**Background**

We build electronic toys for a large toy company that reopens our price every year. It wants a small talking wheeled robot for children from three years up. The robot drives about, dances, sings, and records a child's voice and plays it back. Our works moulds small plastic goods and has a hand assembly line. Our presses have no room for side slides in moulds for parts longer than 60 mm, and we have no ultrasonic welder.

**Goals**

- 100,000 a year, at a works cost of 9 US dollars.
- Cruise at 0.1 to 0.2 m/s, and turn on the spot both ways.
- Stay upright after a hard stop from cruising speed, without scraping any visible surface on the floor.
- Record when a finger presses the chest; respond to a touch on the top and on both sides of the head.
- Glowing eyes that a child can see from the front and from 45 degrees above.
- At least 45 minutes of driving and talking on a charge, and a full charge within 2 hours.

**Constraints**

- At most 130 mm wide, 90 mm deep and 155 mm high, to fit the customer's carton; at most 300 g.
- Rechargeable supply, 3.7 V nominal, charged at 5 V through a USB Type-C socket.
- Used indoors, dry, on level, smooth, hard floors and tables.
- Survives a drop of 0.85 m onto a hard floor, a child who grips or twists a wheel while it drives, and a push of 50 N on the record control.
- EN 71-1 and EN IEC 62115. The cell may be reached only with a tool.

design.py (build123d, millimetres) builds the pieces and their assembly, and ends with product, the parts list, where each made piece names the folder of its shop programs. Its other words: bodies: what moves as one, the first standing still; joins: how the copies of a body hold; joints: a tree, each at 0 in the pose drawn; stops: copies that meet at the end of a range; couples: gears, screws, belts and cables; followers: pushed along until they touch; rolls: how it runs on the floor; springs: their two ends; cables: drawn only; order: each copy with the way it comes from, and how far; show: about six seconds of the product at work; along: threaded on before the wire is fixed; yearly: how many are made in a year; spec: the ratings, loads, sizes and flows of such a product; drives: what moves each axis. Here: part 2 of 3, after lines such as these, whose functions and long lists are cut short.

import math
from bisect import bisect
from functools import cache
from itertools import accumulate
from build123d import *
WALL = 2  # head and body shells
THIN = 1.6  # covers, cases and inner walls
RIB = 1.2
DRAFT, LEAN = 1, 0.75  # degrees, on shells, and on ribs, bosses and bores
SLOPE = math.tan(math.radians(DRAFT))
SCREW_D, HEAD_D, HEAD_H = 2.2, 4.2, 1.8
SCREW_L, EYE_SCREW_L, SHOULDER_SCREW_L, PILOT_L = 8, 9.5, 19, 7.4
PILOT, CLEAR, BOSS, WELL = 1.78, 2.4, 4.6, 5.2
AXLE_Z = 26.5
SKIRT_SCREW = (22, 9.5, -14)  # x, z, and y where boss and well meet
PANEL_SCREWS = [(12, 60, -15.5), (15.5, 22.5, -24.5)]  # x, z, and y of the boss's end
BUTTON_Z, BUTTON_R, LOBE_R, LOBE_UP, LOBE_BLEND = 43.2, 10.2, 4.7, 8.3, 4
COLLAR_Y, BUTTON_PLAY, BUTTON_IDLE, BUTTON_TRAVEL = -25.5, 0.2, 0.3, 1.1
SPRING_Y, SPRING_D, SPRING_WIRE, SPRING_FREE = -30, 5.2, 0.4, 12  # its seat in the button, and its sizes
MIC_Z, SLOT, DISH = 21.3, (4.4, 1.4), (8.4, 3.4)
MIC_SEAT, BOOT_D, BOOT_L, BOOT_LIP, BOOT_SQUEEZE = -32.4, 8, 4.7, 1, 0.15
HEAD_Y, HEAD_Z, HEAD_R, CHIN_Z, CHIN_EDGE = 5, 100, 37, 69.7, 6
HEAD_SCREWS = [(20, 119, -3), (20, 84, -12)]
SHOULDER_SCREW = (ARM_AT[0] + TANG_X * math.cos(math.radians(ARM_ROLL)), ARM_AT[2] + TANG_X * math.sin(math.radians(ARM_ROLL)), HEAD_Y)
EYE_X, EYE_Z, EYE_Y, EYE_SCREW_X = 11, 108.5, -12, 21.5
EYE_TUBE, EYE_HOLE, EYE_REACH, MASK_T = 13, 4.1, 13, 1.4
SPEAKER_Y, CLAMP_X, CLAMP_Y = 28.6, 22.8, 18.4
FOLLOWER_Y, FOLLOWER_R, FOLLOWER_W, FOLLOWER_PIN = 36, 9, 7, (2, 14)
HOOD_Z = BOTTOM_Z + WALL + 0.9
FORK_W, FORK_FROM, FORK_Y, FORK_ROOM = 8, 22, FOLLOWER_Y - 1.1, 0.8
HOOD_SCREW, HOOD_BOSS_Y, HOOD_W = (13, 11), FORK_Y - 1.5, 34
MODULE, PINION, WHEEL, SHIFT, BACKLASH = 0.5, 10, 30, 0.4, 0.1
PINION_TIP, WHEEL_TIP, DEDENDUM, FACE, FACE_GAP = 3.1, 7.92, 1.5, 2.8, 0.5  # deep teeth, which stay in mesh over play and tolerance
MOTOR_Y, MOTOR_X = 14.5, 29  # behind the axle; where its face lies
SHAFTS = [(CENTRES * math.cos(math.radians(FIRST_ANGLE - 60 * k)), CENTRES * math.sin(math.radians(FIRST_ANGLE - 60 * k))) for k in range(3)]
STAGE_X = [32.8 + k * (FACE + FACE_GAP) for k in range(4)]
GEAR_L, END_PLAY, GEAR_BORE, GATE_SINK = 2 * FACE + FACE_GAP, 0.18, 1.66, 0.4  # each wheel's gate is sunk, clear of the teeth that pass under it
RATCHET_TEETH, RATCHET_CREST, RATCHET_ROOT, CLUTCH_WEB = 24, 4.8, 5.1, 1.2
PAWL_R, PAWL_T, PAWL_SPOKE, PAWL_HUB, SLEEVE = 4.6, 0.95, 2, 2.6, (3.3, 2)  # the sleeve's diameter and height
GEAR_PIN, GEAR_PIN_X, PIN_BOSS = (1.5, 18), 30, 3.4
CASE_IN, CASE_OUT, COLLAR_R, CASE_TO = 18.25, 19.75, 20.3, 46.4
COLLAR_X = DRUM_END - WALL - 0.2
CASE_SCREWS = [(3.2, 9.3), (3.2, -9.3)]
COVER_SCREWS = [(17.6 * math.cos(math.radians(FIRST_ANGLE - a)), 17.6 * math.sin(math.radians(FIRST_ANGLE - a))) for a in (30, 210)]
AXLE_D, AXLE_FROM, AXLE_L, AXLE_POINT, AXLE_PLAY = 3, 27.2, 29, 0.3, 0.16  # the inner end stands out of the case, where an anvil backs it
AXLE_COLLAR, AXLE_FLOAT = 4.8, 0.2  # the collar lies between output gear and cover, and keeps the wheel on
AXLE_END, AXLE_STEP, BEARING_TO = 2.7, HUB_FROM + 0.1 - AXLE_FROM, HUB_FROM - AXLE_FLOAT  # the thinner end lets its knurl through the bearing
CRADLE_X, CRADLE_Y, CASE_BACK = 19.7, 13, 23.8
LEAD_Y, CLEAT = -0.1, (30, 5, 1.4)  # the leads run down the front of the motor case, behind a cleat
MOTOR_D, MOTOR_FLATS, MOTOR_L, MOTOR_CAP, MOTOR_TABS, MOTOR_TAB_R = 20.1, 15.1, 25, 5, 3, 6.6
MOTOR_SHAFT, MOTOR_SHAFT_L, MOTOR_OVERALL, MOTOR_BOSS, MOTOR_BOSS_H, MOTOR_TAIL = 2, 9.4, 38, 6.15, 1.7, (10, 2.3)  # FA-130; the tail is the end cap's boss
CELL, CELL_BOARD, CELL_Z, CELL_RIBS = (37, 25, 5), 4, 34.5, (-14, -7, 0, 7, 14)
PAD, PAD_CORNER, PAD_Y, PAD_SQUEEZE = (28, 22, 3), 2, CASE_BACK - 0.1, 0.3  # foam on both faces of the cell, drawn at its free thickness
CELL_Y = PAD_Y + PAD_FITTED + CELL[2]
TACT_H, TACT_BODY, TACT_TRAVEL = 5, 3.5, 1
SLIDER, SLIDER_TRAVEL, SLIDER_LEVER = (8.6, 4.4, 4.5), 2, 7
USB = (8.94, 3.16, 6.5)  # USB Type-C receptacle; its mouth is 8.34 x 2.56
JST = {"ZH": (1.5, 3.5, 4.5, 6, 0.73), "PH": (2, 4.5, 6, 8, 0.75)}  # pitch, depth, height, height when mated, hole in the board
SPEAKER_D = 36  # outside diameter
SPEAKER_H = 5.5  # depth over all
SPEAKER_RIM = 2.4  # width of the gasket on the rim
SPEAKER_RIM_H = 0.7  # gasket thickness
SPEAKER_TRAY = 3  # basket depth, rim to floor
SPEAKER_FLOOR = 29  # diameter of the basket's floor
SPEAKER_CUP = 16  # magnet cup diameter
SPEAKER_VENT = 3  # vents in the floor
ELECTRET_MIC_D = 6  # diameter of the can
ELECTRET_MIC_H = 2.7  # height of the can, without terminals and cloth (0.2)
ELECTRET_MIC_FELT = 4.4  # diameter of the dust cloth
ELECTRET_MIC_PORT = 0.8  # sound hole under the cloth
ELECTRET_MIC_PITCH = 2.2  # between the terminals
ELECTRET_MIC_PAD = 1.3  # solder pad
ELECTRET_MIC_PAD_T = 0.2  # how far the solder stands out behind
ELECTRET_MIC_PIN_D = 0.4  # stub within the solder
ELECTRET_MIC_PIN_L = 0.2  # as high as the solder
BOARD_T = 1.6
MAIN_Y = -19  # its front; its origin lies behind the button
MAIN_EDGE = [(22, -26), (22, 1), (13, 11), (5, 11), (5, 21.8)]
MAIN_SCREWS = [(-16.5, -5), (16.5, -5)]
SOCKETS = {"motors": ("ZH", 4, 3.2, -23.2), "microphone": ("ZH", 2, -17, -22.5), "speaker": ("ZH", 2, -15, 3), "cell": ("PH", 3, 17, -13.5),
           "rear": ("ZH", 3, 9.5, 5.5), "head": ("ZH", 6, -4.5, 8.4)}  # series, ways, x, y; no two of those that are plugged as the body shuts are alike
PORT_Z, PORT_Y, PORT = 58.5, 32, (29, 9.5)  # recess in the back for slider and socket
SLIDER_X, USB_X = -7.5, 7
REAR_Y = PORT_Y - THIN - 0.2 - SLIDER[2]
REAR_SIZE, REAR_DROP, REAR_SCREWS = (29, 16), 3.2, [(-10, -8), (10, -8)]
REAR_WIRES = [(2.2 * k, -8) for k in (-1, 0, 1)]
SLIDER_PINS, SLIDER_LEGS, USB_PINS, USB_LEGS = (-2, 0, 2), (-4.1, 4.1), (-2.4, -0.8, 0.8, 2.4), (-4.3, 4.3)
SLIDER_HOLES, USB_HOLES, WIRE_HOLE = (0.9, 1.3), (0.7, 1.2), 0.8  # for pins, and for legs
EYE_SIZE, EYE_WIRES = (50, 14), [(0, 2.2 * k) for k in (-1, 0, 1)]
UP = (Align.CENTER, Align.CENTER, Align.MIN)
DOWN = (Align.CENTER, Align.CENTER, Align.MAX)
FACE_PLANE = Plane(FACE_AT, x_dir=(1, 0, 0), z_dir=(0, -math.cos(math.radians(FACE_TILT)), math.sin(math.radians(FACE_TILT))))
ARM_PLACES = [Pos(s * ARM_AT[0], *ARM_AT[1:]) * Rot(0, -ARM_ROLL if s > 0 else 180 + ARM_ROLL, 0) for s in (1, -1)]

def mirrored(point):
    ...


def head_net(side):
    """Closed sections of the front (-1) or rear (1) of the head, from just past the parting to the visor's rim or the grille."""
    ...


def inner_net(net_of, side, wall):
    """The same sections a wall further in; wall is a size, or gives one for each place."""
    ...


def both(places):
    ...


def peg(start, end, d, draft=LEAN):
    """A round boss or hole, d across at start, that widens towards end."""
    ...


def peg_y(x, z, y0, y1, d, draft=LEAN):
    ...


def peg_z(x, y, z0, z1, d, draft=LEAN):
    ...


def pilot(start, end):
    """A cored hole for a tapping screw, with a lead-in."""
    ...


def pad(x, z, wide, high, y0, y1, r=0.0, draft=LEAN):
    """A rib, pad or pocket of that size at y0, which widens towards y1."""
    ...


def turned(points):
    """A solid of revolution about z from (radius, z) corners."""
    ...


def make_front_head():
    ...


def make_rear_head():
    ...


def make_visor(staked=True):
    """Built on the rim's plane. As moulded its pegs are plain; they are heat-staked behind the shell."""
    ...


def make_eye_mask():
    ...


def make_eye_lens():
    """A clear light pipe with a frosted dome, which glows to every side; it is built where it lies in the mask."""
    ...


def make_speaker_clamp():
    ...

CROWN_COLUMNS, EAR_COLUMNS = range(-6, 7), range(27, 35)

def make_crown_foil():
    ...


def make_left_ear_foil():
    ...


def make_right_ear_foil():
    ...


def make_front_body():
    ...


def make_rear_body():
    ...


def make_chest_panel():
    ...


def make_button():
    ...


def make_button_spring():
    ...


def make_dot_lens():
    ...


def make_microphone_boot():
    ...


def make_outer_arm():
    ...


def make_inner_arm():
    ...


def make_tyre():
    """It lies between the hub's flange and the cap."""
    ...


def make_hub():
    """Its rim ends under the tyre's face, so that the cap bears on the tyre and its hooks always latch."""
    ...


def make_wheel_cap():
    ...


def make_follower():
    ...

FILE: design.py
def hood_body(wall):
    """The room for the follower's front half, or with wall what encloses it."""
    radius = FOLLOWER_R + FORK_ROOM + wall
    with BuildPart() as body:
        with BuildSketch(Plane.YZ):
            with Locations((FOLLOWER_Y, FOLLOWER_R)):
                Circle(radius)
                Rectangle(2 * radius, radius, align=(Align.CENTER, Align.MAX))
            if wall:  # foot over the slot in the floor
                Polygon((FORK_FROM - 1, 0), (FOLLOWER_Y, 0), (FOLLOWER_Y, HOOD_Z + wall + 0.3), (FORK_FROM - 1, HOOD_Z + wall), align=None)
        extrude(amount=FORK_W, both=True)
        low = HOOD_Z if wall else 0
        add(pad(0, low + 15, FORK_W + 2 * wall - 0.2, 30, FORK_FROM - 2, FORK_Y + (not wall)), mode=Mode.INTERSECT)
    return body.part


def make_follower_hood():
    with BuildPart() as hood:
        add(hood_body(1.4))
        with BuildSketch(Plane.XZ.offset(-FORK_Y)), Locations((0, HOOD_SCREW[1])):  # flange that closes the pin's seat
            RectangleRounded(HOOD_W, 8, 3)
        extrude(amount=THIN)
        for x, z in both([HOOD_SCREW]):  # cups over the shell's bosses
            add(peg_y(x, z, HOOD_BOSS_Y - THIN, FORK_Y, BOSS + 0.3 + 2 * RIB))
            add([peg_y(x, z, HOOD_BOSS_Y, FORK_Y, BOSS + 0.3), peg_y(x, z, HOOD_BOSS_Y - THIN, FORK_Y, CLEAR, 0)], mode=Mode.SUBTRACT)
        add(hood_body(0), mode=Mode.SUBTRACT)
    return hood.part


# ---------------------------------------------------------------- drive; z along the axle, x to the back

def teeth(count, tip, shift):
    """Involute spur teeth, 20 degrees, with fully rounded roots and a tooth on +x."""
    involute = lambda a: math.tan(a) - a
    pressure, pitch = math.radians(20), MODULE * count / 2
    base, root = pitch * math.cos(pressure), pitch - MODULE * (DEDENDUM - shift)
    half = (MODULE * (math.pi / 2 + 2 * shift * math.tan(pressure)) - BACKLASH / 2) / (2 * pitch) + involute(pressure)
    flank = [(r, half - involute(math.acos(min(base / r, 1)))) for r in (base + (tip - base) * t for t in (0, 0.15, 0.4, 0.7, 1))]
    at = lambda r, a: Vector(r * math.cos(a), r * math.sin(a))
    edges, step, foot = [], 2 * math.pi / count, half + (0.04 / root if shift < 0 else -0.01)  # a pinion's foot makes way for the wheel's tips
    knee = root * math.cos(step / 2 - foot) / (1 - math.sin(step / 2 - foot))  # where the root's rounding leaves the flank
    for a in (k * step for k in range(count)):
        up, down = [at(r, a - t) for r, t in flank], [at(r, a + t) for r, t in flank[::-1]]
        edges += [Edge.make_line(at(knee, a - foot), up[0]), Edge.make_spline(up), Edge.make_three_point_arc(up[-1], at(tip, a), down[0]), Edge.make_spline(down),
                  Edge.make_line(down[-1], at(knee, a + foot)), Edge.make_three_point_arc(at(knee, a + foot), at(root, a + step / 2), at(knee, a + step - foot))]
    return Face(Wire(edges))


def bore(d, length, lead=0.2):
    return turned([(0, 0), (d / 2 + lead, 0), (d / 2, lead), (d / 2, length), (0, length)])


def dish():
    """Cores out one side of a 30-tooth wheel."""
    return turned([(3.6, FACE), (3.7, FACE - 1), (5.2, FACE - 1), (5.3, FACE)])


def gate_sink(inner, outer):
    """A ring on the other side, in which the gate's stub stays under the face."""
    return turned([(inner, 0), (inner + 0.1, GATE_SINK), (outer - 0.1, GATE_SINK), (outer, 0)])


def make_pinion():
    with BuildPart() as pinion:
        extrude(teeth(PINION, PINION_TIP, SHIFT), FACE + 2)
        add(bore(MOTOR_SHAFT - 0.06, FACE + 2), mode=Mode.SUBTRACT)
    return pinion.part


def make_compound_gear():
    with BuildPart() as gear:
        extrude(teeth(WHEEL, WHEEL_TIP, -SHIFT), FACE)
        extrude(teeth(PINION, PINION_TIP, SHIFT), GEAR_L)
        add([dish(), gate_sink(1.8, 5.3), bore(GEAR_BORE, GEAR_L)], mode=Mode.SUBTRACT)
    return gear.part


def ratchet_point(k):
    """Corners of the ratchet in turn; the even ones are its roots."""
    r, a = RATCHET_CREST if k % 2 else RATCHET_ROOT, math.pi * k / RATCHET_TEETH
    return Vector(r * math.cos(a), r * math.sin(a))


def make_clutch_wheel():
    with BuildPart() as wheel:
        extrude(teeth(WHEEL, WHEEL_TIP, -SHIFT), FACE)
        with BuildSketch(Plane.XY.offset(CLUTCH_WEB)):
            Polygon(*[ratchet_point(k) for k in range(2 * RATCHET_TEETH)], align=None)
        extrude(amount=FACE, mode=Mode.SUBTRACT)
        Cylinder(SLEEVE[0] / 2, SLEEVE[1], align=UP)
        add([gate_sink(1.8, 6.1), bore(GEAR_BORE, FACE)], mode=Mode.SUBTRACT)
    return wheel.part


def make_clutch_pinion():
    """Its two spring arms bend opposite ways from one spoke, so that it slips alike forward and back."""
    tip, crest = ratchet_point(RATCHET_TEETH // 2), ratchet_point(RATCHET_TEETH // 2 - 1)
    heel = tip + (crest - tip) * 2
    with BuildPart() as pinion:
        with BuildSketch(Plane.XY.offset(CLUTCH_WEB)) as anchor:
            Circle(PAWL_R)
            Circle(PAWL_R - PAWL_T, mode=Mode.SUBTRACT)
            Polygon(tip, mirrored(heel), (0, PAWL_R - PAWL_T / 2), heel, align=None)
            with Locations((1, 0)):
                Rectangle(PAWL_R, 3 * PAWL_R, align=(Align.MIN, Align.CENTER), mode=Mode.SUBTRACT)
            Circle(PAWL_HUB)
            Rectangle(PAWL_R - PAWL_T / 2, PAWL_SPOKE, align=(Align.MAX, Align.CENTER))
            fillet([v for v in anchor.vertices() if v.X < 0 and abs(abs(v.Y) - PAWL_SPOKE / 2) < 0.01], 0.45)
            Rectangle(PINION_TIP, PAWL_SPOKE, align=(Align.MIN, Align.CENTER))  # for the gate
            split(bisect_by=Plane.XZ, keep=Keep.BOTTOM)
            mirror(about=Plane.XZ)
        extrude(amount=FACE - CLUTCH_WEB)
        extrude(Pos(0, 0, FACE) * teeth(PINION, PINION_TIP, SHIFT), GEAR_L - FACE)
        Cylinder(SLEEVE[0] / 2 + 0.1, SLEEVE[1] + 0.1, align=UP, mode=Mode.SUBTRACT)
        add(Pos(0, 0, SLEEVE[1] + 0.1) * bore(GEAR_BORE, GEAR_L), mode=Mode.SUBTRACT)
    return pinion.part


def make_output_gear():
    with BuildPart() as gear:
        extrude(teeth(WHEEL, WHEEL_TIP, -SHIFT), FACE)
        add([dish(), gate_sink(2.4, 5.3), bore(AXLE_D - 0.08, FACE).mirror(Plane.XY.offset(FACE / 2))], mode=Mode.SUBTRACT)
    return gear.part


def axle_profile():
    """Pointed at both ends, with a collar that the output gear stops on and a 30 degree step for the hub."""
    r, end, rim = AXLE_D / 2, AXLE_END / 2, AXLE_COLLAR / 2
    step_end = AXLE_STEP + (r - end) / math.tan(math.radians(30))
    low, high = STAGE_X[3] + FACE - AXLE_FROM, CASE_TO - AXLE_FROM
    collar = [(r, low - 0.15), (r + 0.15, low), (rim - 0.2, low), (rim, low + 0.2), (rim, high - 0.2), (rim - 0.2, high), (r + 0.15, high), (r, high + 0.15)]
    return [(0, 0), (r - AXLE_POINT, 0), (r, AXLE_POINT), *collar, (r, AXLE_STEP), (end, step_end), (end, AXLE_L - AXLE_POINT), (end - AXLE_POINT, AXLE_L), (0, AXLE_L)]


def make_axle():
    with BuildPart() as axle:
        add(turned(axle_profile()))  # the knurls under output gear and hub stand 0.15 over these diameters and are drawn plain
    return axle.part


def can(grow, z0, z1, draft=0.0):
    """The motor's section, grown by grow at z0 and widening towards z1."""
    wires = []
    for z, more in ((z0, grow), (z1, grow + abs(z1 - z0) * math.tan(math.radians(draft)))):
        with BuildSketch(Plane.XY.offset(z)) as section:
            Circle(MOTOR_D / 2 + more)
            Rectangle(MOTOR_FLATS + 2 * more, 2 * MOTOR_D, mode=Mode.INTERSECT)
        wires.append(section.sketch.face().outer_wire())
    return Solid.make_loft(wires, ruled=True) if draft else Solid.extrude(Face(wires[0]), (0, 0, z1 - z0))


def fin(x0, x1, y0, y1, reach):
    """A plate of that section in the motor case's middle, which narrows along the axle."""
    less = 2 * reach * math.tan(math.radians(LEAN))
    return pad((x0 + x1) / 2, (y0 + y1) / 2, x1 - x0 - less, y1 - y0 - less, -reach, 0).rotate(Axis.X, -90)


def make_motor_case():
    middle, back, at = THIN / 2, MOTOR_X - MOTOR_L - MOTOR_TAIL[1] - 0.2, Pos(MOTOR_Y, 0, 0)
    plate, top, (boss_x, boss_y), (long, high, thick) = CASE_BACK - 0.05, CELL_Z + PAD[1] / 2 - AXLE_Z, CASE_SCREWS[1], CLEAT
    with BuildPart() as case:
        add(at * can(1.5, MOTOR_X, 0, DRAFT / 2))
        for x, y in CASE_SCREWS:
            add(peg_z(x, y, MOTOR_X, 0, BOSS - 0.2))
            add(peg_z(x + 2.3, y * 0.85, MOTOR_X, 0, 2.4))
        add(fin(plate - THIN - 0.3, plate, 5, top + 0.3, PAD[0] / 2 + 0.5))  # backs the cell's pad over its whole face
        with BuildSketch():  # and its gusset
            Polygon((MOTOR_Y, MOTOR_D / 2), (plate - 1, 5), (plate - 1, top), (plate - THIN - 0.5, top), align=None)
        extrude(amount=middle)
        add(fin(LEAD_Y - 0.7 - thick, LEAD_Y - 0.7, boss_y - high / 2, boss_y + high / 2, long / 2))  # cleat
        add(fin(LEAD_Y - 1.2, boss_x, boss_y - high / 2 + 0.5, boss_y + high / 2 - 0.5, middle))
        add(at * can(0.03, middle, MOTOR_X, DRAFT / 2), mode=Mode.SUBTRACT)
        with BuildSketch(Plane.XY.offset(middle)), Locations((MOTOR_Y - MOTOR_FLATS / 2, 0)):  # slot for the wires
            Rectangle(6, 11.6)
        with BuildSketch(Plane.XY.offset(MOTOR_X)), Locations((MOTOR_Y - MOTOR_FLATS / 2, 0)):
            Rectangle(6, 11.6 + MOTOR_X * SLOPE)
        loft(ruled=True, mode=Mode.SUBTRACT)
        add(peg_z(MOTOR_Y, 0, back, middle, MOTOR_TAIL[0] - 2.5, DRAFT))  # seat that the end cap's boss stops on
        add(peg_z(MOTOR_Y, 0, 0, back, MOTOR_SHAFT + 2.5, DRAFT), mode=Mode.SUBTRACT)
        add([pilot((x, y, MOTOR_X), (x, y, MOTOR_X - PILOT_L)) for x, y in CASE_SCREWS], mode=Mode.SUBTRACT)
        mirror(about=Plane.XY)
    return case.part


def make_gear_case():
    floor, lean = MOTOR_X + THIN, math.tan(math.radians(LEAN))
    with BuildPart() as case:
        add(turned([(0, MOTOR_X), (COLLAR_R - 0.6, MOTOR_X), (COLLAR_R - 0.15, MOTOR_X + 0.5), (COLLAR_R, COLLAR_X), (CASE_OUT, COLLAR_X), (CASE_OUT - 0.09, CASE_TO),
                    (CASE_IN + (CASE_TO - floor) * lean, CASE_TO), (CASE_IN, floor), (0, floor)]))
        add([peg_z(x, y, z - END_PLAY, floor, PIN_BOSS) for (x, y), z in zip(SHAFTS, STAGE_X)])
        wheels = [peg_z(x, y, floor, CASE_TO, 2 * WHEEL_TIP + 0.55) for x, y in SHAFTS]  # the screws' bosses keep clear of these
        add([(peg_z(x, y, CASE_TO, floor, BOSS - 0.4) & peg_z(0, 0, floor, CASE_TO, 2 * CASE_IN + 1.5, 0)).cut(*wheels) for x, y in COVER_SCREWS])
        add([peg_z(0, 0, STAGE_X[0] - 0.4, floor, AXLE_D + 3), peg_z(0, 0, MOTOR_X - RIB, MOTOR_X, AXLE_D + 3)])  # the axle's inner bearing
        add(Location(Plane((0, 0, STAGE_X[0] - 0.4), z_dir=(0, 0, -1))) * bore(AXLE_D + AXLE_PLAY, 6, 0.3), mode=Mode.SUBTRACT)
        add([peg_z(x, y, GEAR_PIN_X, z, GEAR_PIN[0], 0) for (x, y), z in zip(SHAFTS, STAGE_X)], mode=Mode.SUBTRACT)
        add([pilot((x, y, CASE_TO), (x, y, CASE_TO - PILOT_L)) for x, y in COVER_SCREWS], mode=Mode.SUBTRACT)
        with BuildSketch(Plane.XY.offset(MOTOR_X)):
            with Locations((MOTOR_Y, 0)):
                Circle(MOTOR_BOSS / 2 + 0.1)
            with Locations(*CASE_SCREWS):
                Circle(CLEAR / 2)
        extrude(amount=THIN, mode=Mode.SUBTRACT)
    return case.part


def make_gear_cover():
    top, pin_end = CASE_TO + THIN, GEAR_PIN_X + GEAR_PIN[1] + 0.3
    with BuildPart() as cover:
        with BuildSketch(Plane.XY.offset(CASE_TO)):
            Circle(CASE_OUT - 0.09)
            with Locations(*COVER_SCREWS):
                Circle(CLEAR / 2, mode=Mode.SUBTRACT)
        extrude(amount=THIN)
        with BuildSketch(Plane.XY.offset(CASE_TO)):  # spigot
            Circle(CASE_IN + 0.09)
            Circle(CASE_IN - 1.1, mode=Mode.SUBTRACT)
            with Locations(*COVER_SCREWS):
                Circle(BOSS / 2 + 0.1, mode=Mode.SUBTRACT)
        extrude(amount=-1)
        add([peg_z(x, y, z + GEAR_L + END_PLAY, CASE_TO, PIN_BOSS) for (x, y), z in zip(SHAFTS, STAGE_X)])
        add([peg_z(x, y, pin_end + 1, top, PIN_BOSS + 0.4) for x, y in SHAFTS])
        add(peg_z(0, 0, BEARING_TO, top, AXLE_D + 3))  # the axle's outer bearing
        add([peg_z(0, 0, CASE_TO + AXLE_FLOAT, CASE_TO, AXLE_COLLAR + 0.6), Pos(0, 0, CASE_TO + AXLE_FLOAT) * bore(AXLE_D + AXLE_PLAY, 5, 0.3)], mode=Mode.SUBTRACT)
        add([Pos(x, y, z + GEAR_L + END_PLAY) * bore(GEAR_PIN[0] + 0.05, pin_end - z - GEAR_L - END_PLAY, 0.3) for (x, y), z in zip(SHAFTS, STAGE_X)], mode=Mode.SUBTRACT)
    return cover.part


# ---------------------------------------------------------------- boards and pad

def socket_pins(series, ways, x, y):
    return [(x + (k - (ways - 1) / 2) * JST[series][0], y) for k in range(ways)]


def make_main_board():
    with BuildPart() as board:
        with BuildSketch() as outline:
            Polygon(*MAIN_EDGE, *[(-x, y) for x, y in MAIN_EDGE[::-1]], align=None)
            fillet(outline.vertices(), 1)
            with Locations(*MAIN_SCREWS):
                Circle(CLEAR / 2, mode=Mode.SUBTRACT)
            for socket in SOCKETS.values():
                with Locations(*socket_pins(*socket)):
                    Circle(JST[socket[0]][4] / 2, mode=Mode.SUBTRACT)
        extrude(amount=BOARD_T)
    return board.part


def make_eye_board():
    with BuildPart() as board:
        with BuildSketch():
            RectangleRounded(*EYE_SIZE, 2)
            with Locations(*EYE_WIRES):
                Circle(WIRE_HOLE / 2, mode=Mode.SUBTRACT)
            with GridLocations(2 * EYE_SCREW_X, 0, 2, 1):
                Circle(CLEAR / 2, mode=Mode.SUBTRACT)
        extrude(amount=BOARD_T)
    return board.part


def make_rear_board():
    """Its top faces the back, so its x is the robot's -x."""
    with BuildPart() as board:
        with BuildSketch():
            with Locations((0, -REAR_DROP)):
                RectangleRounded(*REAR_SIZE, 2)
            with Locations(*REAR_SCREWS):
                Circle(CLEAR / 2, mode=Mode.SUBTRACT)
            with Locations(*REAR_WIRES):
                Circle(WIRE_HOLE / 2, mode=Mode.SUBTRACT)
            for middle, pins, d in zip((SLIDER_X, SLIDER_X, USB_X, USB_X), (SLIDER_PINS, SLIDER_LEGS, USB_PINS, USB_LEGS), SLIDER_HOLES + USB_HOLES):
                with Locations(*[(x - middle, 0) for x in pins]):
                    Circle(d / 2, mode=Mode.SUBTRACT)
        extrude(amount=BOARD_T)
    return board.part


def make_cell_pad():
    with BuildPart() as foam:
        with BuildSketch():
            RectangleRounded(PAD[0], PAD[1], PAD_CORNER)
        extrude(amount=PAD[2])
    return foam.part


# ---------------------------------------------------------------- bought parts

def make_screw(length):
    with BuildPart() as screw:
        add(turned([(0, -length), (0.2, -length), (SCREW_D / 2, 1.76 - length), (SCREW_D / 2, 0), (HEAD_D / 2, 0), (HEAD_D / 2, 1), (1.4, HEAD_H), (0, HEAD_H)]))
        with Locations((0, 0, HEAD_H)):  # cross recess
            Box(2.2, 0.5, 1.1, align=DOWN, mode=Mode.SUBTRACT)
            Box(0.5, 2.2, 1.1, align=DOWN, mode=Mode.SUBTRACT)
    return screw.part


def make_pin(d, length):
    with BuildPart() as pin:
        Cylinder(d / 2, length, align=UP)
        chamfer(pin.edges().filter_by(GeomType.CIRCLE), d / 10)
    return pin.part


def make_motor():
    with BuildPart() as motor:
        add(can(0, MOTOR_CAP - MOTOR_L, 0))
        fillet(motor.faces().sort_by(Axis.Z)[-1].edges(), 0.9)
        add(can(-0.5, -MOTOR_L, MOTOR_CAP - MOTOR_L))  # end cap
        Cylinder(MOTOR_BOSS / 2, MOTOR_BOSS_H, align=UP)
        with Locations((0, 0, -MOTOR_L)):
            Cylinder(MOTOR_TAIL[0] / 2, MOTOR_TAIL[1], align=DOWN)  # rear bearing
            with GridLocations(0, 2 * MOTOR_TAB_R, 1, 2):
                Box(2, 0.4, MOTOR_TABS, align=DOWN)  # terminals
        Cylinder(MOTOR_SHAFT / 2 + 0.02, 2 * MOTOR_OVERALL, mode=Mode.SUBTRACT)
    return motor.part


def make_motor_shaft():
    with BuildPart() as shaft:
        with Locations((0, 0, MOTOR_SHAFT_L)):
            Cylinder(MOTOR_SHAFT / 2, MOTOR_OVERALL, align=DOWN)
        chamfer(shaft.edges().group_by(Axis.Z)[-1], 0.2)
    return shaft.part


def make_motor_capacitor():
    """In the motor's coordinates, with its leads on the terminals."""
    x, z, tab = -MOTOR_TAIL[0] / 2 - 2.4, -MOTOR_L - 1.7, MOTOR_TAB_R - 0.45
    with BuildPart() as capacitor:
        with Locations((x, 0, z)):
            Cylinder(2, 2)
        fillet(capacitor.edges().filter_by(GeomType.CIRCLE), 0.7)
        for s in (1, -1):
            add(peg((x, s * 0.9, z), (-1.4, s * tab, z), 0.5, 0))
            with Locations((-0.5, s * tab, z)):
                Box(2.4, 0.5, 0.6)
    return capacitor.part


def make_cell():
    """Pouch and taped protection board; the back lies on z = 0."""
    with BuildPart() as cell:
        with Locations((-CELL_BOARD / 2, 0, 0)):
            Box(CELL[0] - CELL_BOARD, CELL[1], CELL[2], align=UP)
        fillet(cell.edges().filter_by(Axis.X), 1.8)
        with Locations(((CELL[0] - CELL_BOARD) / 2, 0, CELL[2] / 2)):
            Box(CELL_BOARD, CELL[1] - 1.5, CELL[2] * 0.8)
    return cell.part


def make_speaker_basket():
    a, b, g = SPEAKER_D / 2 - SPEAKER_RIM - 0.8, SPEAKER_FLOOR / 2, -SPEAKER_RIM_H
    with BuildPart() as basket:
        with BuildSketch(Plane.XZ):  # 0.5 mm sheet, pressed to a tray with a flat rim
            with BuildLine():
                Polyline((0, -SPEAKER_TRAY), (b, -SPEAKER_TRAY), (a, g), (SPEAKER_D / 2, g), (SPEAKER_D / 2, g - 0.5), (a + 0.5, g - 0.5), (b + 0.4, -SPEAKER_TRAY - 0.5), (0, -SPEAKER_TRAY - 0.5), close=True)
            make_face()
        revolve(axis=Axis.Z)
        with PolarLocations((SPEAKER_CUP + SPEAKER_FLOOR) / 4, 6):
            Cylinder(SPEAKER_VENT / 2, 100, mode=Mode.SUBTRACT)
        with Locations((0, 0, -SPEAKER_H)):
            Cylinder(SPEAKER_CUP / 2, SPEAKER_H - SPEAKER_TRAY, align=(Align.CENTER, Align.CENTER, Align.MIN))  # the magnet in its cup
        fillet(basket.edges().group_by(Axis.Z)[0], 0.5)
    return basket.part


def make_speaker_cone():
    a, g, c = SPEAKER_D / 2 - SPEAKER_RIM, -SPEAKER_RIM_H, SPEAKER_CUP * 0.36
    roll, low = 0.07 * SPEAKER_D, -SPEAKER_TRAY + 0.6
    with BuildPart() as cone:
        with BuildSketch(Plane.XZ):  # rim, roll, cone and dome: one curve drawn twice, 0.25 mm apart
            with BuildLine():
                for up in (0, 0.25):
                    Line((a - 0.02, g + up), (a - 0.8, g + up))
                    ThreePointArc((a - 0.8, g + up), (a - 0.8 - roll / 2, g + up + 0.1 * roll), (a - 0.8 - roll, g + up))
                    Line((a - 0.8 - roll, g + up), (c, low + up))
                    ThreePointArc((c, low + up), (c / 2, low + up + 0.19 * c), (0, low + up + 0.25 * c))
                Line((a - 0.02, g), (a - 0.02, g + 0.25))
                Line((0, low + 0.25 * c), (0, low + 0.25 * c + 0.25))
            make_face()
        revolve(axis=Axis.Z)
    return cone.part


def make_speaker_gasket():
    with BuildPart() as gasket:
        Cylinder(SPEAKER_D / 2, SPEAKER_RIM_H, align=(Align.CENTER, Align.CENTER, Align.MAX))
        Cylinder(SPEAKER_D / 2 - SPEAKER_RIM, SPEAKER_RIM_H, align=(Align.CENTER, Align.CENTER, Align.MAX), mode=Mode.SUBTRACT)
    return gasket.part


def make_speaker_terminals():
    wide = (SPEAKER_FLOOR - SPEAKER_CUP) / 2 - 0.6
    with BuildPart() as terminals:
        with Locations((0, -(SPEAKER_FLOOR + SPEAKER_CUP) / 4, -SPEAKER_TRAY - 0.5)):
            Box(SPEAKER_CUP * 0.38, wide, 0.6, align=(Align.CENTER, Align.CENTER, Align.MAX))
        with Locations((-SPEAKER_CUP * 0.1, -(SPEAKER_FLOOR + SPEAKER_CUP) / 4, -SPEAKER_TRAY - 1.1), (SPEAKER_CUP * 0.1, -(SPEAKER_FLOOR + SPEAKER_CUP) / 4, -SPEAKER_TRAY - 1.1)):
            Cylinder(min(wide, SPEAKER_CUP * 0.2) * 0.4, 0.2, align=(Align.CENTER, Align.CENTER, Align.MAX))  # solder
    return terminals.part


def make_electret_mic_can():
    with BuildPart() as can:
        Cylinder(ELECTRET_MIC_D / 2, ELECTRET_MIC_H, align=(Align.CENTER, Align.CENTER, Align.MIN))
        fillet(can.edges().group_by(Axis.Z)[-1], 0.25)
        fillet(can.edges().group_by(Axis.Z)[0], 0.15)  # the edge is rolled over the board
        Cylinder(ELECTRET_MIC_D / 2 - 0.6, 0.2, align=(Align.CENTER, Align.CENTER, Align.MIN), mode=Mode.SUBTRACT)
        with Locations((0, 0, 0.2)):
            Cylinder(ELECTRET_MIC_D / 2 - 0.2, ELECTRET_MIC_H - 0.4, align=(Align.CENTER, Align.CENTER, Align.MIN), mode=Mode.SUBTRACT)
        with Locations((0, 0, ELECTRET_MIC_H)):
            Cylinder(ELECTRET_MIC_PORT / 2, 1, mode=Mode.SUBTRACT)
    return can.part


def make_electret_mic_cloth():
    with BuildPart() as cloth:
        with Locations((0, 0, ELECTRET_MIC_H)):
            Cylinder(ELECTRET_MIC_FELT / 2, 0.2, align=(Align.CENTER, Align.CENTER, Align.MIN))
    return cloth.part


def make_electret_mic_board():
    with BuildPart() as board:
        with Locations((0, 0, 0.2)):
            Cylinder(ELECTRET_MIC_D / 2 - 0.2, 0.4, align=(Align.CENTER, Align.CENTER, Align.MIN))
    return board.part


def make_electret_mic_terminals():
    with BuildPart() as terminals:
        with Locations((-ELECTRET_MIC_PITCH / 2, 0, 0.2), (ELECTRET_MIC_PITCH / 2, 0, 0.2)):
            Cylinder(ELECTRET_MIC_PAD / 2, ELECTRET_MIC_PAD_T + 0.2, align=(Align.CENTER, Align.CENTER, Align.MAX))
            Cylinder(ELECTRET_MIC_PIN_D / 2, ELECTRET_MIC_PIN_L + 0.2, align=(Align.CENTER, Align.CENTER, Align.MAX))
        with Locations((ELECTRET_MIC_PITCH / 2, 0, 0.2)):  # the track that joins ground to the can
            Box(ELECTRET_MIC_D / 2 - 0.6 - ELECTRET_MIC_PITCH / 2, ELECTRET_MIC_PAD / 2, 0.05, align=(Align.MIN, Align.CENTER, Align.MAX))
    return terminals.part


def make_tact_switch():
    with BuildPart() as body:
        Box(6, 6, TACT_BODY, align=UP)
        with GridLocations(7.4, 4.5, 2, 2):
            Box(1.6, 0.7, 0.3, align=UP)
        with Locations((0, 0, TACT_BODY)):
            Cylinder(1.8, 0.8 + TACT_TRAVEL, align=DOWN, mode=Mode.SUBTRACT)
    return body.part


def make_tact_plunger():
    with BuildPart() as plunger:
        with Locations((0, 0, TACT_H)):
            Cylinder(1.75, TACT_H - 2.7, align=DOWN)
        chamfer(plunger.edges().sort_by(Axis.Z)[-1], 0.15)
    return plunger.part


def make_slide_switch():
    with BuildPart() as body:
        Box(*SLIDER, align=UP)
        with Locations((0, 0, SLIDER[2])):
            Box(2 + SLIDER_TRAVEL, 1.6, 1, align=DOWN, mode=Mode.SUBTRACT)
        with Locations(*[(x, 0) for x in SLIDER_PINS]):
            Box(0.6, 0.4, 3, align=DOWN)
        with Locations(*[(x, 0) for x in SLIDER_LEGS]):
            Box(0.3, 1.1, 3, align=DOWN)
    return body.part


def make_slide_lever():
    with BuildPart() as lever:
        with Locations((-SLIDER_TRAVEL / 2, 0, SLIDER[2] - 0.95)):
            Box(2, 1.5, SLIDER_LEVER + 0.95, align=UP)
    return lever.part


def make_usb_socket():
    with BuildPart() as socket:
        with BuildSketch():
            SlotOverall(USB[0], USB[1])
        extrude(amount=USB[2])
        with BuildSketch(Plane.XY.offset(USB[2])):  # USB Type-C mouth and tongue
            SlotOverall(8.34, 2.56)
            Rectangle(6.69, 0.7, mode=Mode.SUBTRACT)
        extrude(amount=-6.2, mode=Mode.SUBTRACT)
        with Locations(*[(x, 0) for x in USB_PINS]):
            Box(0.4, 0.3, 2, align=DOWN)
        with Locations(*[(x, 0) for x in USB_LEGS]):
            Box(0.3, 1, 2, align=DOWN)
    return socket.part


def make_socket(series, ways):
    pitch, depth, high, mated, hole = JST[series]
    with BuildPart() as socket:
        Box((ways + 1) * pitch, depth, high, align=UP)
        with Locations((0, 0, high)):
            Box((ways + 1) * pitch - 1, depth - 1, high - 1.5, align=DOWN, mode=Mode.SUBTRACT)
        with Locations((0, depth / 2, high)):
            Box(1.1, 1.2, high - 1.5, align=DOWN, mode=Mode.SUBTRACT)  # keyway
        with GridLocations(pitch, 0, ways, 1):
            Cylinder(0.25, 2.2, align=DOWN)
    return socket.part


def make_plug(series, ways):
    pitch, depth, high, mated, hole = JST[series]
    with BuildPart() as plug:
        with Locations((0, 0, high)):
            Box((ways + 1) * pitch - 0.96, depth - 0.96, high - 1.5, align=DOWN)  # tight in the socket
            Box((ways + 1) * pitch, depth - 0.4, mated - high, align=UP)
        with Locations((0, depth / 2 - 0.4, high)):
            Box(1, 0.6, high - 1.5, align=DOWN)  # key
    return plug.part

# ---------------------------------------------------------------- places

def facing(way, x, y, z):
    """A place whose z points to the front (-1) or the back (1), with its y up."""
    return Location(Plane((x, y, z), x_dir=(-way, 0, 0), z_dir=(0, way, 0)))


def mesh_angle(pinion_at, pinion_angle, wheel_at):
    """The turn at which a wheel's teeth fall into those of its pinion."""
    line = math.degrees(math.atan2(wheel_at[1] - pinion_at[1], wheel_at[0] - pinion_at[0]))
    return line + 180 - (180 - (line - pinion_angle) * PINION) / WHEEL


TRAIN = [(MOTOR_Y, 0), *SHAFTS, (0, 0)]
TURNS = list(accumulate(zip(TRAIN, TRAIN[1:]), lambda angle, pair: mesh_angle(pair[0], angle, pair[1]), initial=0))
SIDES = [Location(Plane((0, 0, AXLE_Z), x_dir=(0, 1, 0), z_dir=(s, 0, 0))) for s in (1, -1)]  # the robot's left (+x), then its right
HEAD = Pos(0, HEAD_Y, 0)
MAIN = facing(-1, 0, MAIN_Y + BOARD_T, BUTTON_Z)
REAR = facing(1, 0, REAR_Y - BOARD_T, PORT_Z)
EYES = HEAD * facing(-1, 0, EYE_Y + MASK_T + BOARD_T, EYE_Z)
SPEAKER = HEAD * facing(1, 0, SPEAKER_Y, HEAD_Z)
MICROPHONE = facing(-1, 0, MIC_SEAT + BOOT_LIP + ELECTRET_MIC_H, MIC_Z)
SOCKET_AT = {name: MAIN * Pos(x, y, 0) * Rot(180, 0, 0) for name, (series, ways, x, y) in SOCKETS.items()}
PAD_PLACES = [facing(1, 0, y - PAD[2] * PAD_SQUEEZE / 2, CELL_Z) for y in (PAD_Y, CELL_Y)]

if __name__ == "__main__":
    screw, eye_screw, shoulder_screw, gear_pin = make_screw(SCREW_L), make_screw(EYE_SCREW_L), make_screw(SHOULDER_SCREW_L), make_pin(*GEAR_PIN)
    outer_arm, inner_arm, tyre, hub, wheel_cap, axle = make_outer_arm(), make_inner_arm(), make_tyre(), make_hub(), make_wheel_cap(), make_axle()
    gear_case, gear_cover, pinion, compound_gear, output_gear = make_gear_case(), make_gear_cover(), make_pinion(), make_compound_gear(), make_output_gear()
    motor, motor_shaft, capacitor = make_motor(), make_motor_shaft(), make_motor_capacitor()
    clutch_wheel, clutch_pinion, eye_lens, cell_pad = make_clutch_wheel(), make_clutch_pinion(), make_eye_lens(), make_cell_pad()
    socket_2, plug_2 = make_socket(*SOCKETS["speaker"][:2]), make_plug(*SOCKETS["speaker"][:2])
    assembly = Compound(children=[
        Pos() * make_rear_body(),  # Rear body shell-1
        Pos() * make_front_body(),  # Front body shell-1
        Pos() * make_chest_panel(),  # Chest panel-1
        Pos() * make_button(),  # Record button-1
        facing(1, 0, SPRING_Y, BUTTON_Z) * make_button_spring(),  # Button spring-1
        Pos() * make_dot_lens(),  # Dot lens-1
        HEAD * make_front_head(),  # Front head shell-1
        HEAD * make_rear_head(),  # Rear head shell-1
        HEAD * Location(FACE_PLANE) * make_visor(),  # Visor-1
        *[place * outer_arm for place in ARM_PLACES],  # Outer arm half
        *[place * inner_arm for place in ARM_PLACES],  # Inner arm half
        *[side * tyre for side in SIDES],  # Tyre
        *[side * hub for side in SIDES],  # Hub
        *[side * wheel_cap for side in SIDES],  # Wheel cap
        Location(Plane((0, FOLLOWER_Y, FOLLOWER_R), z_dir=(1, 0, 0))) * make_follower(),  # Follower-1
        Location(Plane((-FOLLOWER_PIN[1] / 2, FOLLOWER_Y, FOLLOWER_R), z_dir=(1, 0, 0))) * make_pin(*FOLLOWER_PIN),  # Follower pin-1
        Pos() * make_follower_hood(),  # Follower hood-1
        SIDES[0] * make_motor_case(),  # Motor case-1
        *[side * gear_case for side in SIDES],  # Gear case
        *[side * gear_cover for side in SIDES],  # Gear cover
        *[side * Pos(MOTOR_Y, 0, MOTOR_X) * motor for side in SIDES],  # Motor
        *[side * Pos(MOTOR_Y, 0, MOTOR_X) * motor_shaft for side in SIDES],  # Motor shaft
        *[side * Pos(MOTOR_Y, 0, MOTOR_X) * capacitor for side in SIDES],  # Motor capacitor
        *[side * Pos(MOTOR_Y, 0, STAGE_X[0] - 0.5) * pinion for side in SIDES],  # Pinion
        *[side * Pos(x, y, GEAR_PIN_X) * gear_pin for side in SIDES for x, y in SHAFTS],  # Gear pin
        *[side * Pos(*SHAFTS[k], STAGE_X[k]) * Rot(0, 0, TURNS[k + 1]) * compound_gear for side in SIDES for k in range(2)],  # Compound gear
        *[side * Pos(*SHAFTS[2], STAGE_X[2]) * Rot(0, 0, TURNS[3]) * clutch_wheel for side in SIDES],  # Clutch wheel
        *[side * Pos(*SHAFTS[2], STAGE_X[2]) * Rot(0, 0, TURNS[3]) * clutch_pinion for side in SIDES],  # Clutch pinion
        *[side * Pos(0, 0, STAGE_X[3]) * Rot(0, 0, TURNS[4]) * output_gear for side in SIDES],  # Output gear
        *[side * Pos(0, 0, AXLE_FROM) * axle for side in SIDES],  # Axle
        MAIN * make_main_board(),  # Main board-1
        MAIN * Pos(0, 0, BOARD_T) * make_tact_switch(),  # Tact switch-1
        MAIN * Pos(0, 0, BOARD_T) * make_tact_plunger(),  # Tact plunger-1
        *[SOCKET_AT[name] * socket_2 for name in ("microphone", "speaker")],  # Two-way socket
        SOCKET_AT["rear"] * make_socket(*SOCKETS["rear"][:2]),  # Three-way socket-1
        SOCKET_AT["motors"] * make_socket(*SOCKETS["motors"][:2]),  # Four-way socket-1
        SOCKET_AT["head"] * make_socket(*SOCKETS["head"][:2]),  # Six-way socket-1
        SOCKET_AT["cell"] * make_socket(*SOCKETS["cell"][:2]),  # Cell socket-1
        *[SOCKET_AT[name] * plug_2 for name in ("microphone", "speaker")],  # Two-way plug
        SOCKET_AT["rear"] * make_plug(*SOCKETS["rear"][:2]),  # Three-way plug-1
        SOCKET_AT["motors"] * make_plug(*SOCKETS["motors"][:2]),  # Four-way plug-1
        SOCKET_AT["head"] * make_plug(*SOCKETS["head"][:2]),  # Six-way plug-1
        SOCKET_AT["cell"] * make_plug(*SOCKETS["cell"][:2]),  # Cell plug-1
        facing(-1, 0, MIC_SEAT + BOOT_L, MIC_Z) * make_microphone_boot(),  # Microphone boot-1
        MICROPHONE * make_electret_mic_can(),  # Microphone can-1
        MICROPHONE * make_electret_mic_cloth(),  # Microphone cloth-1
        MICROPHONE * make_electret_mic_board(),  # Microphone board-1
        MICROPHONE * make_electret_mic_terminals(),  # Microphone terminals-1
        REAR * make_rear_board(),  # Rear board-1
        REAR * Pos(-SLIDER_X, 0, BOARD_T) * make_slide_switch(),  # Slide switch-1
        REAR * Pos(-SLIDER_X, 0, BOARD_T) * make_slide_lever(),  # Slide lever-1
        REAR * Pos(-USB_X, 0, BOARD_T) * make_usb_socket(),  # USB socket-1
        *[place * cell_pad for place in PAD_PLACES],  # Cell pad
        facing(-1, 0, CELL_Y, CELL_Z) * make_cell(),  # Cell-1
        EYES * make_eye_board(),  # Eye board-1
        EYES * Pos(0, 0, BOARD_T) * make_eye_mask(),  # Eye mask-1
        *[EYES * Pos(x, 0, BOARD_T) * eye_lens for x in (EYE_X, -EYE_X)],  # Eye lens
        SPEAKER * make_speaker_basket(),  # Speaker basket-1
        SPEAKER * make_speaker_cone(),  # Speaker cone-1
        SPEAKER * make_speaker_gasket(),  # Speaker gasket-1
        SPEAKER * make_speaker_terminals(),  # Speaker terminals-1
        HEAD * facing(1, 0, CLAMP_Y, HEAD_Z) * make_speaker_clamp(),  # Speaker clamp-1
        HEAD * make_crown_foil(),  # Crown foil-1
        HEAD * make_left_ear_foil(),  # Left ear foil-1
        HEAD * make_right_ear_foil(),  # Right ear foil-1
        *[facing(1, x, y + THIN, z) * shoulder_screw for x, z, y in both([SHOULDER_SCREW])],  # Shoulder screw
        *[facing(1, x, y + THIN, z) * screw for x, z, y in both([SKIRT_SCREW])],  # Body screw
        *[HEAD * facing(1, x, y + THIN, z) * screw for x, z, y in both(HEAD_SCREWS)],  # Head screw
        *[EYES * Pos(x, 0, 0) * Rot(180, 0, 0) * eye_screw for x in (EYE_SCREW_X, -EYE_SCREW_X)],  # Eye screw
        *[facing(1, x, y + THIN, z) * screw for x, z, y in both(PANEL_SCREWS)],  # Panel screw
        *[MAIN * Pos(x, y, 0) * Rot(180, 0, 0) * screw for x, y in MAIN_SCREWS],  # Board screw
        *[REAR * Pos(x, y, 0) * Rot(180, 0, 0) * screw for x, y in REAR_SCREWS],  # Board screw
        *[HEAD * facing(-1, x, CLAMP_Y - THIN, HEAD_Z) * screw for x in (CLAMP_X, -CLAMP_X)],  # Clamp screw
        *[facing(-1, x, HOOD_BOSS_Y - THIN, z) * screw for x, z in both([HOOD_SCREW])],  # Hood screw
        *[side * Pos(x, y, MOTOR_X + THIN) * screw for side in SIDES for x, y in CASE_SCREWS],  # Case screw
        *[side * Pos(x, y, CASE_TO + THIN) * screw for side in SIDES for x, y in COVER_SCREWS],  # Cover screw
    ])


def names(piece, *numbers):
    return [f"{piece}-{n}" for n in numbers]


def put(copies, way=None, travel=30):
    return {"put": [copies] if isinstance(copies, str) else copies, **({"from": list(way), "travel": travel} if way else {})}


def wire(colour, points, start, end):
    """A 28 AWG lead through points, leaving along start and arriving along end. A point may carry its direction as three more numbers."""
    places = [Vector(p[:3]) for p in points]
    ways = [start, *(p[3:] or tuple(((b - a).normalized() + (c - b).normalized()).normalized()) for p, a, b, c in zip(points[1:], places, places[1:], places[2:])), end]
    return {"d": 0.8, "finish": f"{colour} plastic", "through": [["frame", list(p[:3]), list(way)] for p, way in zip(points, ways)]}


def plugged(socket, pin, colour, points, start):
    """A lead that ends in that plug on the main board; pins count from -x."""
    return wire(colour, [*points, plug_end(socket, pin)], start, FRONT)


def plug_end(socket, pin):
    x, y = socket_pins(*SOCKETS[socket])[pin]
    return x, MAIN_Y + BOARD_T + JST[SOCKETS[socket][0]][3], BUTTON_Z + y


def looped(socket, pin, colour, points, start):
    """A lead from the rear shell. It runs down behind the cleat, up behind the board and down again to its plug; unfolded, it lets the shells lie open, floor to floor."""
    (first, top), (x, y, z), r = LOOPS[socket], plug_end(socket, pin), LEAD_BEND
    lane = MOTOR_LANES[pin] if socket == "motors" else first + pin * LEAD_PITCH
    down = [(lane, LEAD_Y, high, 0, 0, -1) for high in ((18,) if socket == "motors" else (38, 18))]
    under, over = bight(lane, LEAD_Y - r, LOOP_Z + r, r, 0, -90, -180), bight(x, y + 2 * r, top - r, r, 0, 90, 180)
    return plugged(socket, pin, colour, [*points, *down, *under, (x, LEAD_Y - 2 * r, 26), *over, (x, y + r, z + r, 0, 0, -1)], start)


def bight(x, y, z, r, *angles):
    """Points on a bend round y, z, each with its direction."""
    sense, turns = math.copysign(1, angles[-1] - angles[0]), map(math.radians, angles)
    return [(x, y + r * math.cos(a), z + r * math.sin(a), 0, -sense * math.sin(a), sense * math.cos(a)) for a in turns]


def foil_point(columns, s=1):
    p = inner_net(head_net, 1, WALL + 0.2)[4][columns[len(columns) // 2]]
    return s * p.X, p.Y + HEAD_Y, p.Z


def through_neck(x, y):
    return [(x, HEAD_Y + y, CHIN_Z + 5), (x, HEAD_Y + y, CHIN_Z - 6)]


FRONT, BACK, LEFT, RIGHT = (0, -1, 0), (0, 1, 0), (1, 0, 0), (-1, 0, 0)
BLUE, WHITE, BLACK = "#089ddd plastic", "#f1ede4 plastic", "#161616 plastic"
HANDS = [("left", 1, LEFT), ("right", 2, RIGHT)]
STAGES = ["motor", "first gear", "second gear", "third gear", "wheel"]
MOTOR = "small brushed DC motor 130 with knurled shaft end, 3.7 V, 4700 rpm, 0.27 A and 1.4 mN m at stall"  # the knurl is drawn plain
LOUDSPEAKER = "small loudspeaker 36 x 5.5, 8 ohm, 0.5 W"
CAPSULE = "electret microphone capsule 6 x 2.7, solder pads, -42 dB"
TACT = "tactile switch 6 x 6 x 5, surface mount, long-travel rubber dome, 1.6 N, closes at 0.5 of 1 mm"
SLIDE = "slide switch SPDT, 8.6 x 4.4, 2 mm travel, lever 7"
RATIO = (WHEEL // PINION) ** 4
CONNECTORS = {"microphone": ("Two-way", 1), "speaker": ("Two-way", 2), "rear": ("Three-way", 1), "motors": ("Four-way", 1), "head": ("Six-way", 1), "cell": ("Cell", 1)}
connectors = lambda part: [f"{kind} {part}-{n}" for kind, n in CONNECTORS.values()]
LEAD_PITCH, LEAD_BEND, LOOP_Z, MOTOR_LANES = 1, 2.6, 8.5, (-3.3, -2.3, 2.3, 3.3)
LOOPS = {"speaker": (-13, 60), "head": (-10.5, 63), "motors": (None, 44), "rear": (6.5, 62), "cell": (11, 50)}  # x of the first lead at the cleat, and the top of the loop
made = lambda folder, material, finish, **more: {"folder": folder, "material": material, "finish": finish, **more}
bought = lambda name, material, finish, grams, **more: {"bought": name, "material": material, "finish": finish, "grams": grams, **more}
tape = bought("self-adhesive copper foil tape, cut to length", "copper", "copper", 0.1, flexible=True)
gears = lambda n: [[f"Pinion-{n}"], [f"Compound gear-{2 * n - 1}"], [f"Compound gear-{2 * n}"], [f"Clutch wheel-{n}", f"Clutch pinion-{n}"], [f"Output gear-{n}"]]

product = {
    "name": "Rechargeable talking toy robot",
    "yearly": 100000,
    "pieces": {
        "Rear body shell": made("rear_body", "ABS", BLUE),
        "Front body shell": made("front_body", "ABS", BLUE),
        "Chest panel": made("chest_panel", "ABS", WHITE),
        "Record button": made("button", "ABS", BLUE),
        "Button spring": made("button_spring", "stainless steel 304", "steel"),
        "Dot lens": made("dot_lens", "PC", "#0a6fd6 plastic"),
        "Front head shell": made("front_head", "ABS", BLUE),
        "Rear head shell": made("rear_head", "ABS", BLUE),
        "Visor": made("visor", "PC", "#0c0c0e plastic", set=True),  # smoked: it looks black and lets the eyes through
        "Outer arm half": made("outer_arm", "ABS", WHITE),
        "Inner arm half": made("inner_arm", "ABS", WHITE),
        "Tyre": made("tyre", "TPE", "black rubber"),
        "Hub": made("hub", "ABS", BLACK),
        "Wheel cap": made("wheel_cap", "ABS", BLUE),
        "Follower": made("follower", "acetal (POM)", BLACK),
        "Follower hood": made("follower_hood", "ABS", BLACK),
        "Motor case": made("motor_case", "ABS", BLACK),
        "Gear case": made("gear_case", "ABS", BLACK),
        "Gear cover": made("gear_cover", "ABS", BLACK),
        "Pinion": made("pinion", "acetal (POM)", "white plastic"),
        "Compound gear": made("compound_gear", "acetal (POM)", "white plastic"),
        "Clutch wheel": made("clutch_wheel", "acetal (POM)", "white plastic"),
        "Clutch pinion": made("clutch_pinion", "acetal (POM)", "white plastic"),
        "Output gear": made("output_gear", "acetal (POM)", "white plastic"),
        "Axle": made("axle", "cold-heading steel C10C", "zinc steel"),
        "Eye mask": made("eye_mask", "ABS", BLACK),
        "Eye lens": made("eye_lens", "PC", "clear"),
        "Speaker clamp": made("speaker_clamp", "ABS", BLACK),
        "Microphone boot": made("microphone_boot", "silicone", "black rubber"),
        "Cell pad": made("cell_pad", "foam", "black foam"),
        "Main board": made("main_board", "FR4", "green"),
        "Rear board": made("rear_board", "FR4", "green"),
        "Eye board": made("eye_board", "FR4", "green"),
        "Motor": bought(MOTOR, "steel", "zinc steel", 15.94),
        "Motor shaft": bought(MOTOR, "steel", "steel", 0.93),
        "Motor capacitor": bought("ceramic disc capacitor 100 nF 50 V", "ceramic, tinned copper leads", "#c9822b plastic", 0.1),
        "Cell": bought("lithium pouch cell 502535, 3.7 V, 0.4 Ah, with protection board and 10k NTC thermistor", "cell in aluminium foil", "aluminium", 8.8),
        "Speaker basket": bought(LOUDSPEAKER, "zinc steel", "zinc steel", 8.5),
        "Speaker cone": bought(LOUDSPEAKER, "paper or polyester film", "black", 0.26, flexible=True),
        "Speaker gasket": bought(LOUDSPEAKER, "grey board", "grey", 0.15),
        "Speaker terminals": bought(LOUDSPEAKER, "epoxy board with solder pads", "green", 0.057),
        "Microphone can": bought(CAPSULE, "aluminium", "aluminium", 0.16),
        "Microphone cloth": bought(CAPSULE, "polyester cloth", "black", 0.001),
        "Microphone board": bought(CAPSULE, "glass epoxy board", "green", 0.084),
        "Microphone terminals": bought(CAPSULE, "tinned copper", "tin", 0.004),
        "Tact switch": bought(TACT, "pa6", "black plastic", 0.25),
        "Tact plunger": bought(TACT, "pom", "grey plastic", 0.03),
        "Slide switch": bought(SLIDE, "zinc steel", "zinc steel", 0.37),
        "Slide lever": bought(SLIDE, "pom", "black plastic", 0.04),
        "USB socket": bought("USB Type-C receptacle, upright, power only, 5 V 3 A", "stainless steel", "steel", 0.5),
        "Two-way socket": bought("JST ZH header B2B-ZR, 1 A", "pa6, tinned brass pins", "white plastic", 0.08),
        "Three-way socket": bought("JST ZH header B3B-ZR, 1 A", "pa6, tinned brass pins", "white plastic", 0.11),
        "Four-way socket": bought("JST ZH header B4B-ZR, 1 A", "pa6, tinned brass pins", "white plastic", 0.14),
        "Six-way socket": bought("JST ZH header B6B-ZR, 1 A", "pa6, tinned brass pins", "white plastic", 0.2),
        "Cell socket": bought("JST PH header B3B-PH-K, 2 A", "pa6, tinned brass pins", "white plastic", 0.2),
        "Two-way plug": bought("JST ZH plug ZHR-2 with crimp contacts, 1 A", "pa6", "white plastic", 0.06),
        "Three-way plug": bought("JST ZH plug ZHR-3 with crimp contacts, 1 A", "pa6", "white plastic", 0.08),
        "Four-way plug": bought("JST ZH plug ZHR-4 with crimp contacts, 1 A", "pa6", "white plastic", 0.1),
        "Six-way plug": bought("JST ZH plug ZHR-6 with crimp contacts, 1 A", "pa6", "white plastic", 0.15),
        "Cell plug": bought("JST PH plug PHR-3 with crimp contacts, 2 A", "pa6", "white plastic", 0.2),
        "Crown foil": tape, "Left ear foil": tape, "Right ear foil": tape,
        "Gear pin": {"bought": "ISO2338 1.5x18"},
        "Follower pin": {"bought": "ISO2338 2x14"},
        "Eye screw": {"bought": "TAPPING 2.2x9.5"},
        "Shoulder screw": {"bought": "TAPPING 2.2x19"},
        **{f"{name} screw": {"bought": "TAPPING 2.2x8"} for name in ("Body", "Head", "Panel", "Board", "Clamp", "Hood", "Case", "Cover")},
    },
    "bodies": {
        "frame": ["Rear body shell-1"],
        **{f"{hand} wheel": [f"{piece}-{n}" for piece in ("Axle", "Output gear", "Hub", "Tyre", "Wheel cap")] for hand, n, out in HANDS},
        **{f"{hand} {STAGES[k]}": gears(n)[k] for hand, n, out in HANDS for k in (1, 2, 3)},
        **{f"{hand} motor": [f"Motor shaft-{n}", f"Pinion-{n}"] for hand, n, out in HANDS},
        "follower": ["Follower-1"],
        "button": ["Record button-1"],
        "plunger": ["Tact plunger-1"],
        "slider": ["Slide lever-1"],
    },
    "joins": [
        ["Visor-1", "Front head shell-1", "stake"],
        ["Dot lens-1", "Chest panel-1", "glue"], *[[lens, "Eye mask-1", "glue"] for lens in names("Eye lens", 1, 2)],
        ["Microphone boot-1", "Chest panel-1", "press"], ["Microphone can-1", "Microphone boot-1", "press"],
        ["Cell pad-1", "Motor case-1", "glue"], ["Cell pad-2", "Rear body shell-1", "glue"],  # the pads' own adhesive; the cell is squeezed between them, and lifts out
        ["Speaker gasket-1", "Rear head shell-1", "glue"],  # a soft bead that seals the rim
        *[[f"{name} foil-1", "Rear head shell-1", "glue"] for name in ("Crown", "Left ear", "Right ear")],
        ["Tact switch-1", "Main board-1", "solder"], ["Slide switch-1", "Rear board-1", "solder"], ["USB socket-1", "Rear board-1", "solder"],
        *[[socket, "Main board-1", "solder"] for socket in connectors("socket")],
        *[[plug, socket, "press"] for plug, socket in zip(connectors("plug"), connectors("socket"))],  # a friction lock that pulls apart by hand
        *[[f"{a}-{n}", f"{b}-{n}", how] for n in (1, 2) for a, b, how in (
            ("Outer arm half", "Inner arm half", "glue"), ("Pinion", "Motor shaft", "press"), ("Output gear", "Axle", "press"), ("Hub", "Axle", "press"),
            ("Tyre", "Hub", "press"), ("Wheel cap", "Hub", "snap"), ("Motor capacitor", "Motor", "solder"))],
    ],
    "joints": [
        *[{"name": f"{hand} {STAGES[k]}", "type": "hinge", "on": "frame", "moves": f"{hand} {STAGES[k]}", "axis": LEFT,
           "at": tuple((SIDES[n - 1] * Pos(*TRAIN[k], STAGE_X[max(k - 1, 0)])).position)} for hand, n, out in HANDS for k in (4, 3, 2, 1, 0)],
        {"name": "follower", "type": "hinge", "on": "frame", "moves": "follower", "at": [0, FOLLOWER_Y, FOLLOWER_R], "axis": LEFT},
        {"name": "button", "type": "slide", "on": "frame", "moves": "button", "at": [0, COLLAR_Y, BUTTON_Z], "axis": BACK, "range": [0, BUTTON_TRAVEL]},
        {"name": "plunger", "type": "slide", "on": "frame", "moves": "plunger", "at": [0, MAIN_Y - TACT_H, BUTTON_Z], "axis": BACK, "range": [0, TACT_TRAVEL]},
        {"name": "slider", "type": "slide", "on": "frame", "moves": "slider", "at": [SLIDER_X, PORT_Y, PORT_Z], "axis": RIGHT, "range": [0, SLIDER_TRAVEL]},
    ],
    "stops": [{"joint": "button", "at": 0, "between": ["Record button-1", "Chest panel-1"]},
              {"joint": "button", "at": BUTTON_TRAVEL, "between": ["Record button-1", "Front body shell-1"]}],
    "springs": [{"copy": "Button spring-1", "from": ["frame", [0, MAIN_Y - TACT_BODY, BUTTON_Z]], "to": ["button", [0, SPRING_Y, BUTTON_Z]]}],
    "followers": [{"joint": "plunger", "between": ["Tact plunger-1", "Record button-1"], "toward": -1}],
    "couples": [{"follows": f"{hand} {STAGES[k]}", "drive": f"{hand} {STAGES[k + 1]}", "ratio": -WHEEL / PINION, "between": [gears(n)[k][-1], gears(n)[k + 1][0]]}
                for hand, n, out in HANDS for k in (3, 2, 1, 0)],
    # At the wheel, through 81 to 1 at 66% efficiency: 0.3 mN m running and 1.4 at stall on the motor.
    "drives": [{"joint": f"{hand} wheel", "by": [f"Motor-{n}", f"Motor shaft-{n}"], "rated": 0.016, "peak": 0.075, "speed": round(4700 * 6 / RATIO)} for hand, n, out in HANDS],
    "rolls": {"along": FRONT, "wheels": [["left wheel", "Tyre-1"], ["right wheel", "Tyre-2"], ["follower", "Follower-1"]]},
    # Rails: VBUS, 5 V 0.3 A from the USB socket on the rear board, feeds the charger U5, which charges between 0 and 45 C only. VBAT, 3.7 V from the
    # protected cell through the resettable fuse F1, 0.75 A at most, goes through the transistor Q1, which the slider turns on, to VSW. VSW feeds the
    # H-bridges U3, the amplifier U4 and the regulator U6, whose 3.3 V, 60 mA, feeds the processor U1, the flash U2, the eyes and the microphone.
    # VBUS holds U1 in reset through Q2: plugged in, the robot can't drive and draws about 1 mA, so that the charge ends.
    # Left and right motor: U3, 0.27 A each at stall, a pair each to J1; U1 ramps their speed. Microphone: U1's op-amp, a pair to J2.
    # Speaker: U4, 0.5 W at most, a pair to J3. Cell and its thermistor: three leads to BT1, a larger plug than all others.
    # Slider and USB socket: three leads to J5. Touch foils and eyes: U1, three leads each to J6.
    # The record switch sits on the main board. There are no brakes, encoders or stop button: a touch ends a move, and the slider cuts the drives.
    # A dot of hot glue relieves each soldered end; the dots are not drawn
    "cables": [
        *[looped("motors", pin, colour, [(math.copysign(3.3, x), MOTOR_Y - 1, AXLE_Z + up * MOTOR_TAB_R), (math.copysign(3.3, x), 6.5, AXLE_Z + up * 4.4), (x, 2.4, 25.3 + up * 3)], (0, -1, -0.2 * up))
          for pin, (x, colour, up) in enumerate(zip(MOTOR_LANES, ("black", "red", "red", "black"), (-1, 1, 1, -1)))],
        *[plugged("microphone", pin, colour, [(x, MIC_SEAT + BOOT_LIP + 2.9, MIC_Z), (x, -25.3, 20.4), (x - 1, -22.8, 17), (x - 8, -19, 15 + 0.5 * x),
                                              *bight(plug_end("microphone", pin)[0], -10.8, 17.8, 2.9, -90, 0)], BACK)
          for pin, colour, x in ((0, "red", -1.1), (1, "black", 1.1))],
        *[looped("cell", pin, colour, [(15.5 + 1.2 * pin, CELL_Y - CELL[2] + 0.5, 42), (15.3 + 1.2 * pin, 18, 42.5), (12 + pin, 4, 42.5)], FRONT)
          for pin, colour in enumerate(("red", "black", "yellow"))],
        *[looped("rear", pin, colour, [(-x, REAR_Y - BOARD_T, PORT_Z + z), (3 - x, 15, 49), (6.5 + pin, 3.5, 44)], FRONT)
          for pin, colour, (x, z) in zip(range(3), ("red", "black", "white"), REAR_WIRES[::-1])],
        *[looped("speaker", pin, colour, [(x * 2, HEAD_Y + SPEAKER_Y - 4.3, HEAD_Z - 11.3), (x, 17, 86), *through_neck(x - 3, 2.5), (x - 10, 5.5, 48)], FRONT)
          for pin, colour, x in ((0, "red", -0.8), (1, "black", 0.8))],
        looped("head", 0, "yellow", [foil_point(EAR_COLUMNS, -1), (-30, 8, 99), (-10, 4, 92), *through_neck(-5, -2)], (0.8, -0.6, 0)),
        looped("head", 1, "orange", [foil_point(CROWN_COLUMNS), (-2, 9, 110), *through_neck(-3.8, -2)], (0, 0, -1)),
        looped("head", 2, "yellow", [foil_point(EAR_COLUMNS), (30, 8, 99), (3, 7, 92), *through_neck(-2.6, -2)], (-0.8, -0.6, 0)),
        *[looped("head", 3 + k, colour, [(0, HEAD_Y + EYE_Y + MASK_T + BOARD_T, EYE_Z + z), (1.2 * k, 1 + 0.5 * z, 100), *through_neck(1.2 * k - 1.4, -2)], BACK)
          for k, (colour, (x, z)) in enumerate(zip(("black", "green", "blue"), (EYE_WIRES[1], EYE_WIRES[0], EYE_WIRES[2])))],
    ],
